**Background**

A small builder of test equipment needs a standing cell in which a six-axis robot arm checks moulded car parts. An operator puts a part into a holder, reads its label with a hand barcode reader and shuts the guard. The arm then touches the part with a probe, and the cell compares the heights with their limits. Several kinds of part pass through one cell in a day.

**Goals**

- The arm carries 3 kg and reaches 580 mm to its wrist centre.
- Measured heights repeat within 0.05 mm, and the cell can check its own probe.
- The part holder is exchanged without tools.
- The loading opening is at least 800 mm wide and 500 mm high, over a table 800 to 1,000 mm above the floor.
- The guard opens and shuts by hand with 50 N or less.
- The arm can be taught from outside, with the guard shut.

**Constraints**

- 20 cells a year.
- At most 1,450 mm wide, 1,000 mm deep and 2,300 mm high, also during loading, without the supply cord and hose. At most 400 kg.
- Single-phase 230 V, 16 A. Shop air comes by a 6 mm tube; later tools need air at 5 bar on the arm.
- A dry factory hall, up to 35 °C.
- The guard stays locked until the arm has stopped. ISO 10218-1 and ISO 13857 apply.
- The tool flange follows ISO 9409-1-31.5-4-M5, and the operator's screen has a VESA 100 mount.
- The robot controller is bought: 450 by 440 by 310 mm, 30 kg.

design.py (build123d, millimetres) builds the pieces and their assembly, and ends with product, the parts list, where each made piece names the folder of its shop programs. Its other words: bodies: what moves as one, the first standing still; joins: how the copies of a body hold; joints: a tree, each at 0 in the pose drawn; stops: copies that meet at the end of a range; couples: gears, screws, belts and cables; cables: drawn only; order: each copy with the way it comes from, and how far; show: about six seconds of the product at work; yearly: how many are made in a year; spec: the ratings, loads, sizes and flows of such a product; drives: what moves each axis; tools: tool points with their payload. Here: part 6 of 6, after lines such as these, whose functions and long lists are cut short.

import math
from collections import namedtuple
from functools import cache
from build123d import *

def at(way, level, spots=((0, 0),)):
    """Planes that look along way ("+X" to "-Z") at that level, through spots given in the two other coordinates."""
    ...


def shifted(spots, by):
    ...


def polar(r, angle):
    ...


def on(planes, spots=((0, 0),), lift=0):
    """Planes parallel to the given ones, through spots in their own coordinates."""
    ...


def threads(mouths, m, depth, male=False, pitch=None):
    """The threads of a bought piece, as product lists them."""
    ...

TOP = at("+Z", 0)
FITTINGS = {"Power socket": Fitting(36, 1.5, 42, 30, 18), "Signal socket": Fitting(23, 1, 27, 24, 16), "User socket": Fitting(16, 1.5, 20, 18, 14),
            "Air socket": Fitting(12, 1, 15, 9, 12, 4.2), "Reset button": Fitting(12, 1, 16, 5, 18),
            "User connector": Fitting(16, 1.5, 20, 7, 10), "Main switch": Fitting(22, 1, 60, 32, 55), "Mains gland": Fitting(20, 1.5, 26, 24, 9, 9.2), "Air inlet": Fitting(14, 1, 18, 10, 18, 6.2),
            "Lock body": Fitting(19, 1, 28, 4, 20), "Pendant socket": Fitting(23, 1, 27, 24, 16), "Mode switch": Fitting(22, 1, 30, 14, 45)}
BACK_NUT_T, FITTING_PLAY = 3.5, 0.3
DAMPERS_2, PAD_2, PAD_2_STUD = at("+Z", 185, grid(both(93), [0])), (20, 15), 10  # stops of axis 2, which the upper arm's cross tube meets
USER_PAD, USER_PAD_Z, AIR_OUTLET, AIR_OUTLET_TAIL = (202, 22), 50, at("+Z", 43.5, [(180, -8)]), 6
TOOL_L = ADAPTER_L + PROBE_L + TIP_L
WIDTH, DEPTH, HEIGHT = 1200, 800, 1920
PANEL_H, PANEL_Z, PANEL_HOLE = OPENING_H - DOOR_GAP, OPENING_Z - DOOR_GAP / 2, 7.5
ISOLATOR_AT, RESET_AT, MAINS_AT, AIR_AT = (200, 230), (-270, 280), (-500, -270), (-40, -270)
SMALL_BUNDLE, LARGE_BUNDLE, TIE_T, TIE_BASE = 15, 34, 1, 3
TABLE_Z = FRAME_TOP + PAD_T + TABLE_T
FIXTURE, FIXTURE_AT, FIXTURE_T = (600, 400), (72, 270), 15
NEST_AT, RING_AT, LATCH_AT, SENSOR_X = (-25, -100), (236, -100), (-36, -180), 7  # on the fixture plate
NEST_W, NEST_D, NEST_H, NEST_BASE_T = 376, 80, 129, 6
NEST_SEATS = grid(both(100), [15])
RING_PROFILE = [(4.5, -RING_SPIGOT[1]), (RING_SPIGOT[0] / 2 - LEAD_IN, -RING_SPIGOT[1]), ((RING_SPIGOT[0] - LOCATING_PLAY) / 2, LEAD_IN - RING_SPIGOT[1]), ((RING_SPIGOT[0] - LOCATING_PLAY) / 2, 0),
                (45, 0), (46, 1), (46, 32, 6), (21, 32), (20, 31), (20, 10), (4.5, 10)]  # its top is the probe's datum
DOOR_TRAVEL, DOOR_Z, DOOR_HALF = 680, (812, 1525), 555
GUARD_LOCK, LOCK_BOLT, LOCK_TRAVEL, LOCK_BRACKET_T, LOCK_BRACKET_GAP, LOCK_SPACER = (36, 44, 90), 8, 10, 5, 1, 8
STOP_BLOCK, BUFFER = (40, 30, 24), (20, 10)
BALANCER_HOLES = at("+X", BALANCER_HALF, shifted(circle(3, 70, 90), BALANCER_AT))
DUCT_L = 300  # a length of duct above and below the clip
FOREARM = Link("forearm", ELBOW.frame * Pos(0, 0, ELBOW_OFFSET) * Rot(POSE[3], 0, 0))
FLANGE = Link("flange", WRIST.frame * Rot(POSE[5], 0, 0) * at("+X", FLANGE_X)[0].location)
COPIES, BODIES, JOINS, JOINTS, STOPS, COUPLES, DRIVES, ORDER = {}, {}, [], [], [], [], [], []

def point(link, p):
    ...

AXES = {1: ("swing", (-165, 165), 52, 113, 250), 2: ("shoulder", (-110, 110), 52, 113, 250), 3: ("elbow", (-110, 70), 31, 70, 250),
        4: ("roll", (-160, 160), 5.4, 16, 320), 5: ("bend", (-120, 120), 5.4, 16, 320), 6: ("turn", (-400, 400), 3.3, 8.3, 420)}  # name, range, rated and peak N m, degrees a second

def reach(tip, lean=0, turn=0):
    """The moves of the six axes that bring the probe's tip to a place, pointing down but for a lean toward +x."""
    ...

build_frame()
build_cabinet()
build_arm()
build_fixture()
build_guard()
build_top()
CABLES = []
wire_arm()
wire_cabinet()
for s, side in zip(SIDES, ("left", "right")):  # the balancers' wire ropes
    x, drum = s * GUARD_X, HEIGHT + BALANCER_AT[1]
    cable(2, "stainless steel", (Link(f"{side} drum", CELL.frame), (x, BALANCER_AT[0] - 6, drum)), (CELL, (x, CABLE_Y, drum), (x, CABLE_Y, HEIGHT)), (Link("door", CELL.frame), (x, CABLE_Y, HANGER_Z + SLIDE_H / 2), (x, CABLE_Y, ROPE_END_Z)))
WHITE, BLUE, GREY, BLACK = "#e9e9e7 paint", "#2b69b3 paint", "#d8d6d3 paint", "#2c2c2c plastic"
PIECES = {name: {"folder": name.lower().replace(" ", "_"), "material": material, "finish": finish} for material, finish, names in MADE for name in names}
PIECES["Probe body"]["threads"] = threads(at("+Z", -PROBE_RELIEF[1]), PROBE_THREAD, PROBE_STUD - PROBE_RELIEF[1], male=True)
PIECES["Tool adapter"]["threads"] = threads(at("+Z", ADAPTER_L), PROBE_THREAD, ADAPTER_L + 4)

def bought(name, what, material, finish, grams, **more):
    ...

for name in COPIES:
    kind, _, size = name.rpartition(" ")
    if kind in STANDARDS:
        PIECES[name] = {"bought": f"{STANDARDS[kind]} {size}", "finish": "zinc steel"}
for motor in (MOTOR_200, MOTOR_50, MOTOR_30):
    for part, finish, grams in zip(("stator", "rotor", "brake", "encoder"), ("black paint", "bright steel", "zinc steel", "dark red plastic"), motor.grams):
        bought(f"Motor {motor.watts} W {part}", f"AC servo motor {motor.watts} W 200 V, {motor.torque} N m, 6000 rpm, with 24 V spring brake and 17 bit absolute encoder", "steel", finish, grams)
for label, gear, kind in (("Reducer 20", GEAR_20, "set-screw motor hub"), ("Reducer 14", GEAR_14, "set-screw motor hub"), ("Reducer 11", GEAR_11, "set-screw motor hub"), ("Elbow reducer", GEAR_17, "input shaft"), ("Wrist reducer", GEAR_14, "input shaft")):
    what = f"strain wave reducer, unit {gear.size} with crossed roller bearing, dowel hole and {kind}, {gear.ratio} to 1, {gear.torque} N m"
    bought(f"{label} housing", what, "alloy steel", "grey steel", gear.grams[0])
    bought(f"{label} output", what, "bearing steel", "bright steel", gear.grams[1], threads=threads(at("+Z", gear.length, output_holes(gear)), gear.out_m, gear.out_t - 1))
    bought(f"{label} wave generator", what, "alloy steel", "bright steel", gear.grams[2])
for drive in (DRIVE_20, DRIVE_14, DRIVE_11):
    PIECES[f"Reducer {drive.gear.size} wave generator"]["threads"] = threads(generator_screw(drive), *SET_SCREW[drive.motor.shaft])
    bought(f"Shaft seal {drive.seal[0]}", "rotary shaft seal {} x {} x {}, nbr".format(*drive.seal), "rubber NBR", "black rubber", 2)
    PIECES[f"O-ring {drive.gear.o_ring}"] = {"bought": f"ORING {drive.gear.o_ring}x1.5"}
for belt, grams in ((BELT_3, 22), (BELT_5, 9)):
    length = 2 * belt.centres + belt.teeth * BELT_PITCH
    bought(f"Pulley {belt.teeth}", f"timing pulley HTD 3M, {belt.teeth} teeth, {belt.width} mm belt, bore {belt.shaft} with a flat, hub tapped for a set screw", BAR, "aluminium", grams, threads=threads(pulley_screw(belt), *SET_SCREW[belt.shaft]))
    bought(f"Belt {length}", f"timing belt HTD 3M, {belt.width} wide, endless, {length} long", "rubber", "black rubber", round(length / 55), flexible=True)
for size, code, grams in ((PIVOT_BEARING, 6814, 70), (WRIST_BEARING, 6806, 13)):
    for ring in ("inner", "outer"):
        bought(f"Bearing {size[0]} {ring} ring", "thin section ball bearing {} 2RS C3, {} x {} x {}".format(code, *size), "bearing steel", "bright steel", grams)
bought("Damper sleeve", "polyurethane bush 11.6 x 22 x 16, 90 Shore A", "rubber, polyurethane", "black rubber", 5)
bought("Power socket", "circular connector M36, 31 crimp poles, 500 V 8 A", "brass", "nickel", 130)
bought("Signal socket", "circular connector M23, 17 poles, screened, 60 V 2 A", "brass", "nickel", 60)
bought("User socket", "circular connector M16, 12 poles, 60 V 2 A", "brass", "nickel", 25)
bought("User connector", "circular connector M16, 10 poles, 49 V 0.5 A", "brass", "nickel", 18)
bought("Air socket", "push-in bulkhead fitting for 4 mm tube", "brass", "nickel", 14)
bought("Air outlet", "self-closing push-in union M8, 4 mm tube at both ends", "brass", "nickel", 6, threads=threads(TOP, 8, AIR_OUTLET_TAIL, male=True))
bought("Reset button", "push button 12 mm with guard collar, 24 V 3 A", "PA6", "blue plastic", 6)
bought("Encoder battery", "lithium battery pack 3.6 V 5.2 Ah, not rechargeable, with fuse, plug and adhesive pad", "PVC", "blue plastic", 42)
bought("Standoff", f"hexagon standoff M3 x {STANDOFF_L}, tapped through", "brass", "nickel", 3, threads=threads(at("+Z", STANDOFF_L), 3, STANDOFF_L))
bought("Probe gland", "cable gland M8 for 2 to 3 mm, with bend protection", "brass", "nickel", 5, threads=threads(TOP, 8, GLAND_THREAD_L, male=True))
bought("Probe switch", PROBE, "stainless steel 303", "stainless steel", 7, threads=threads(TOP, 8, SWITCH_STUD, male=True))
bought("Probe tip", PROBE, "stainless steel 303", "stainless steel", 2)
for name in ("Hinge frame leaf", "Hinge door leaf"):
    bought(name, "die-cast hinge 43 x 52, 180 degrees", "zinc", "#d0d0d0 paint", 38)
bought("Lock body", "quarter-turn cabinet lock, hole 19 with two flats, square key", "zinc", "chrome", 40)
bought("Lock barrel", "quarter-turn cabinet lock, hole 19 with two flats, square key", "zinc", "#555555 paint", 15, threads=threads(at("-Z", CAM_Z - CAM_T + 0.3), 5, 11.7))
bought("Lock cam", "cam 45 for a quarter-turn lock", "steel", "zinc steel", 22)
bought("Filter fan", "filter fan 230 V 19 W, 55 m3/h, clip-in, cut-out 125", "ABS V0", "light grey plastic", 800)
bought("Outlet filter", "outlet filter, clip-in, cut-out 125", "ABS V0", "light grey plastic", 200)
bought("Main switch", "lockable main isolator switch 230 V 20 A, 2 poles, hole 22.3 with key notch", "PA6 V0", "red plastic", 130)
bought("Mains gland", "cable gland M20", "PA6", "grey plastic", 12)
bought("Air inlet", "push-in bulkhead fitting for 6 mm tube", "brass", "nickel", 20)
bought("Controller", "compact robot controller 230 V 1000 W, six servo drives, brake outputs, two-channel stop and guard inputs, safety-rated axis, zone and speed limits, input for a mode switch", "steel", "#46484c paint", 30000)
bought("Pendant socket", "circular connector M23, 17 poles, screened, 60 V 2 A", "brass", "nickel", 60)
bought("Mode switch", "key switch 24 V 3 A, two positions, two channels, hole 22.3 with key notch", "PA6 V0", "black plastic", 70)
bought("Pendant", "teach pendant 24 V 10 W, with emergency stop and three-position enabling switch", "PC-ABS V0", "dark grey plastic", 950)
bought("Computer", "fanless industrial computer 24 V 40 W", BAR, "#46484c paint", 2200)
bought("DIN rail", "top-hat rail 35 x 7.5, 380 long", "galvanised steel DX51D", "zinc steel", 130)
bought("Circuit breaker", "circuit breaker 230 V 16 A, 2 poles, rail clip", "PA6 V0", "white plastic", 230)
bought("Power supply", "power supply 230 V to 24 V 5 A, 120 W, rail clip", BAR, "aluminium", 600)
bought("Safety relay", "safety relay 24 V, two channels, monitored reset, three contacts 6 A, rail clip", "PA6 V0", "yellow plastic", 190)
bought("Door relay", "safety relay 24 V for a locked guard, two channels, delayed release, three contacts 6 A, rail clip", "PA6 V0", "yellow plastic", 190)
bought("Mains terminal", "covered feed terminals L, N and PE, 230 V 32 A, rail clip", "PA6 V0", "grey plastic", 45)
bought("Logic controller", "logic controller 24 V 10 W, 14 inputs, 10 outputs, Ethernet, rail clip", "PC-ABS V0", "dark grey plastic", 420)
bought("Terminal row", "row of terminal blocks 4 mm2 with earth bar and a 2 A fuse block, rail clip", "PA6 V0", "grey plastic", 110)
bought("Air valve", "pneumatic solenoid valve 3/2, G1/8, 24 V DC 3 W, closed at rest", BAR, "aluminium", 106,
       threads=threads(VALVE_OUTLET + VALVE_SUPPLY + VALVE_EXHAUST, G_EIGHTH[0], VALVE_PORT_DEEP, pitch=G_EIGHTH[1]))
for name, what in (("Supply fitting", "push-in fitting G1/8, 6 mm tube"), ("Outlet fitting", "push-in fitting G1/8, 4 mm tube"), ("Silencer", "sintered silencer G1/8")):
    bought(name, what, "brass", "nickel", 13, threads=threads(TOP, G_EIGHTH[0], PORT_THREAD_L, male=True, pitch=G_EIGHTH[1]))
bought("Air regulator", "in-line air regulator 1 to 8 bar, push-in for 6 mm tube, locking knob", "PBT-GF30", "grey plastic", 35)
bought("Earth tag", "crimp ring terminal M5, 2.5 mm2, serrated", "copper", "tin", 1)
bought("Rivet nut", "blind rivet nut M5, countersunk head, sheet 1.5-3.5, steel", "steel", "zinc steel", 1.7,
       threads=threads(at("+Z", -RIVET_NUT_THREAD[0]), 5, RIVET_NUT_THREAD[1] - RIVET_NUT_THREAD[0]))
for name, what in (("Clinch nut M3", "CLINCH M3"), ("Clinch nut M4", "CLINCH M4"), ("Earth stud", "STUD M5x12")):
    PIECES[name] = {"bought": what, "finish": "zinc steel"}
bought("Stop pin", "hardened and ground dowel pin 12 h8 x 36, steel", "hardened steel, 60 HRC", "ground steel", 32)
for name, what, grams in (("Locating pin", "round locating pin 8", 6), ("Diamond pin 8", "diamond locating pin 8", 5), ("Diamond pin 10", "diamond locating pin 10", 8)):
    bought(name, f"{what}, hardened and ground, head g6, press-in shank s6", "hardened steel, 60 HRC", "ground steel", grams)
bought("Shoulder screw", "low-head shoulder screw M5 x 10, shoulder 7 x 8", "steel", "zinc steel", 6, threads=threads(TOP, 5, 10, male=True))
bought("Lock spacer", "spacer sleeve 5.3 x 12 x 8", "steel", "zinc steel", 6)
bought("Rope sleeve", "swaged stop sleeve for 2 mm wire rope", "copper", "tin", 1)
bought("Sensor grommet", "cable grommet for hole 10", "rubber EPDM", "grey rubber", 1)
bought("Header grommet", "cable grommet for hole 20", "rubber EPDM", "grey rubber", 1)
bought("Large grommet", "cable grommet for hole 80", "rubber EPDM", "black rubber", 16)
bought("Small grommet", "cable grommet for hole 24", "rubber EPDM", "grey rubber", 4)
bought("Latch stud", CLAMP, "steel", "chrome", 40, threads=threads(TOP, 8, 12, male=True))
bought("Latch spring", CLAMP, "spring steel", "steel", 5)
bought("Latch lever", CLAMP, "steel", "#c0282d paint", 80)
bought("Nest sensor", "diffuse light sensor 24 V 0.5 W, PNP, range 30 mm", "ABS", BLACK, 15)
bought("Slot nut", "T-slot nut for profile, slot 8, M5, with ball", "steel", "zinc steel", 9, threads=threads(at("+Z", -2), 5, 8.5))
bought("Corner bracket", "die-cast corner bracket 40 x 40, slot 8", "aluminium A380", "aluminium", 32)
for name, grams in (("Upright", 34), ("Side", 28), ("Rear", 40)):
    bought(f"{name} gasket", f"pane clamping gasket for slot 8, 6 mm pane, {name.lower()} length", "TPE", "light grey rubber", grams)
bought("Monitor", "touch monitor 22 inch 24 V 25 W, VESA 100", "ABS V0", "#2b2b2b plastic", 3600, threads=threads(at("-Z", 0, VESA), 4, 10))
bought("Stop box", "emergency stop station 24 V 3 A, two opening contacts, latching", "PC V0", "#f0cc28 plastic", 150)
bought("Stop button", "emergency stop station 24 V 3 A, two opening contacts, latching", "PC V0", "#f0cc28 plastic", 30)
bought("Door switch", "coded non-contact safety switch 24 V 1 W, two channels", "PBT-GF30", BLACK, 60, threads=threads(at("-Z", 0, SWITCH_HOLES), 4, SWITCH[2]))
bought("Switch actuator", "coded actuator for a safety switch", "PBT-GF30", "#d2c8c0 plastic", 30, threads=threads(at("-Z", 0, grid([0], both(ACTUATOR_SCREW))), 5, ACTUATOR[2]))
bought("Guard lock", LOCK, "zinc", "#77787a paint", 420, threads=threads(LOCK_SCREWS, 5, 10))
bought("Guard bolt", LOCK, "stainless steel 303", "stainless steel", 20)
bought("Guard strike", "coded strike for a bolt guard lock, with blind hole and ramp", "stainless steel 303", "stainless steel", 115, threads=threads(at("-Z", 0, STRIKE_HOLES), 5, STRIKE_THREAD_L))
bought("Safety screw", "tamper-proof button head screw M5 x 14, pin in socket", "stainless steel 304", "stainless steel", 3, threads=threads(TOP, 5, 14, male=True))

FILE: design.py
bought("Shoulder damper", "polyurethane stop buffer 20 x 15, 90 Shore A, stud M6 x 10", "rubber, polyurethane", "grey rubber", 11, threads=threads(TOP, 6, PAD_2_STUD, male=True))
bought("Elbow damper", "solid polyurethane buffer 13 x 9, 60 Shore D", "rubber, polyurethane", "black rubber", 1)
PIECES["Top buffer"] = {"bought": "FOOT 10x10", "finish": "grey rubber"}
PIECES["Bottom buffer"] = {"bought": "FOOT {}x{}".format(*BUFFER), "finish": "grey rubber"}
PIECES["Insert M5"] = {"bought": "INSERT M5x10"}
bought("Balancer housing", "spring balancer 3 to 4 kg, 1.6 m cable, with worm preload and drum catch", "PA6-GF30", BLACK, 380, threads=threads(BALANCER_HOLES, 5, 7.5))
bought("Balancer drum", "spring balancer 3 to 4 kg, 1.6 m cable, with worm preload and drum catch", "spring steel", "steel", 420)
bought("Scanner", "cordless hand barcode reader with its own battery", "PC-ABS", "#48484a plastic", 170)
bought("Cable clip", "self-adhesive cable channel 22 x 18 x 106", "PVC", "#e4e4e4 plastic", 18)
bought("Cable duct", f"self-adhesive cable channel 22 x 18 x {DUCT_L}", "PVC", "#cbcbcb plastic", 38)
for name, bundle, grams in (("Cable holder", SMALL_BUNDLE, 2), ("Trunk holder", LARGE_BUNDLE, 3)):
    bought(name, f"screw-on cable tie mount M5 with its tie, for a bundle of {bundle}", "PA6", "light grey plastic", grams)
for name, fitting in FITTINGS.items():
    PIECES[name]["threads"] = threads(TOP, fitting.m, min(fitting.tail, 20), male=True, pitch=fitting.pitch)
    bought(f"Back nut M{fitting.m}", f"thin panel nut M{fitting.m} x {fitting.pitch}", "brass", "nickel", round(fitting.m / 4), threads=threads(at("+Z", BACK_NUT_T), fitting.m, BACK_NUT_T, pitch=fitting.pitch))

NEST_TOP = TABLE_Z + FIXTURE_T + NEST_BASE_T + NEST_H
LEFT_SEAT, RIGHT_SEAT = shifted(shifted(NEST_SEATS, NEST_AT), FIXTURE_AT)
RING, RING_TOP = shifted(shifted([polar(31, 120)], RING_AT), FIXTURE_AT)[0], TABLE_Z + FIXTURE_T + max(p[1] for p in RING_PROFILE)

product = {
    "name": "Enclosed six-axis robot workcell",
    "yearly": 20,
    "pieces": PIECES,
    "bodies": BODIES,
    "joins": JOINS,
    # The axes have the arm's own ranges. Within the cell, the controller's safety-rated limits (ISO 10218-1, PL d) keep every link and the tool 30 mm off the panes and the duct
    # and 120 mm behind the door; its ordinary work zone keeps them off the nest and the base.
    "joints": JOINTS,
    "stops": STOPS,
    "couples": COUPLES,
    "drives": DRIVES,
    "tools": [{"on": "Tool flange-1", "at": point(FLANGE, (0, 0, TOOL_L)), "payload_kg": 3}],
    # Mains 230 V 16 A: cord, gland, mains terminal, main switch, circuit breaker, terminal row; from there the controller (1000 W), the power supply (120 W), and by its 2 A fuse the fan (19 W).
    # Earth, yellow: the cord's earth core ends on the mains terminal's PE block, whose own link feeds the earth bar of the terminal row. From there to a point of its own
    # on the electric plate, frame, table, both doors and the three panels; the arm by its power cable.
    # Servo bus 325 V, 1.5 A rated and 4.5 A peak an axis (0.6 and 1.8 A on axes 4 to 6): the controller's six drives; orange power cable, power socket, and one orange lead to each motor.
    # A lead is a hybrid robot cable: three phases and earth (0.34 mm2, or 0.14 on axes 4 to 6), two brake cores, and a screened, separately sheathed encoder core. Its power cores are crimped
    # into the power socket, its encoder core plugs on the board, and at the motor each has a plug of its own. The harness is made and tested on the connector plate, and drawn in from the base.
    # Brakes 24 V 2 A: the controller's brake outputs, in the same cables. Their release is under a flap on the controller, behind the locked side door; it works
    # only with the mode key at manual, and only on the axis chosen on the pendant.
    # Encoders 5 V 0.6 A: the encoder board, fed with 24 V by the signal cable. Each encoder's pair runs straight through the board and that cable to its own drive. The 3.6 V battery keeps the turn counts.
    # Control 24 V 5 A: the power supply; safety relay, door relay, guard lock (0.35 A), logic controller and computer, which also feeds the monitor by its cable.
    # Stop circuit, two channels: stop button to the safety relay, which opens the controller's stop inputs (drives off, brakes on) and the air valve; the reset button on the right side resets it.
    # The pendant's own stop and enabling switch go to the controller by its cable, the socket in the right panel and an extension; the mode switch beside it by two channels of its own.
    # Guard circuit, two channels: both door switches and the lock's contacts to the door relay, and on to the controller's guard inputs. The relay draws the bolt at the logic controller's
    # request, 0.5 s after it has stopped the arm. With the door open the arm moves only with the mode key at manual and the enabling switch held, at 250 mm/s or less.
    # Logic inputs 24 V: the nest sensor, and ten user lines from the forearm's connector, three of which serve the probe's switch. Where it trips, the arm's position gives the part's height.
    # Green cables: Ethernet. The scanner runs on its own battery.
    # Air, blue: inlet, regulator set to 5 bar, valve (which vents the arm when it's off), and one tube to the forearm
    "cables": CABLES,
    "order": ORDER,
    "show": [
        {"move": {"guard lock": LOCK_TRAVEL}, "seconds": 0.2},
        {"move": {"guard door": -DOOR_TRAVEL}, "seconds": 0.8},
        {"move": {"guard door": 0}, "seconds": 0.8},
        {"move": {"guard lock": 0}, "seconds": 0.2},
        {"move": reach((*LEFT_SEAT, NEST_TOP + 90), turn=90), "seconds": 0.6},
        {"move": reach((*LEFT_SEAT, NEST_TOP), turn=90), "seconds": 0.4},
        {"move": reach((*LEFT_SEAT, NEST_TOP + 90), turn=90), "seconds": 0.3},
        {"move": reach((*RIGHT_SEAT, NEST_TOP + 90), -25, -90), "seconds": 0.7},
        {"move": reach((*RIGHT_SEAT, NEST_TOP + 3), -25, -90), "seconds": 0.4},
        {"move": reach((*RING, NEST_TOP + 60)), "seconds": 0.6},
        {"move": reach((*RING, RING_TOP + 0.1)), "seconds": 0.5},
        {"move": {**reach((*RING, RING_TOP - 1.9)), "probe tip": 2}, "seconds": 0.2},
        {"move": {**reach((*RING, RING_TOP + 0.1)), "probe tip": 0}, "seconds": 0.2},
        {"move": reach((*RING, NEST_TOP + 90)), "seconds": 0.4},
        {"move": {name: 0 for name, *_ in AXES.values()}, "seconds": 0.9},
    ],
    # The arm weighs 25 kg; the whole cell is an estimate. Its width is over the left balancer and the pendant.
    "spec": {"grams": 300000, "size": [WIDTH + 90, None, 2080], "volts": 230, "watts": 1200, "mates": [["Tool flange-1", "PCD 31.5"], ["Header panel-1", "VESA 100"]],
             "flows": [{"of": "air", "bar": 5, "in": [-AIR_AT[0], DEPTH + 5, PANEL_Z + AIR_AT[1]], "out": point(FOREARM, on(AIR_OUTLET, lift=4)[0].origin), "bore": 2.5}]},
}
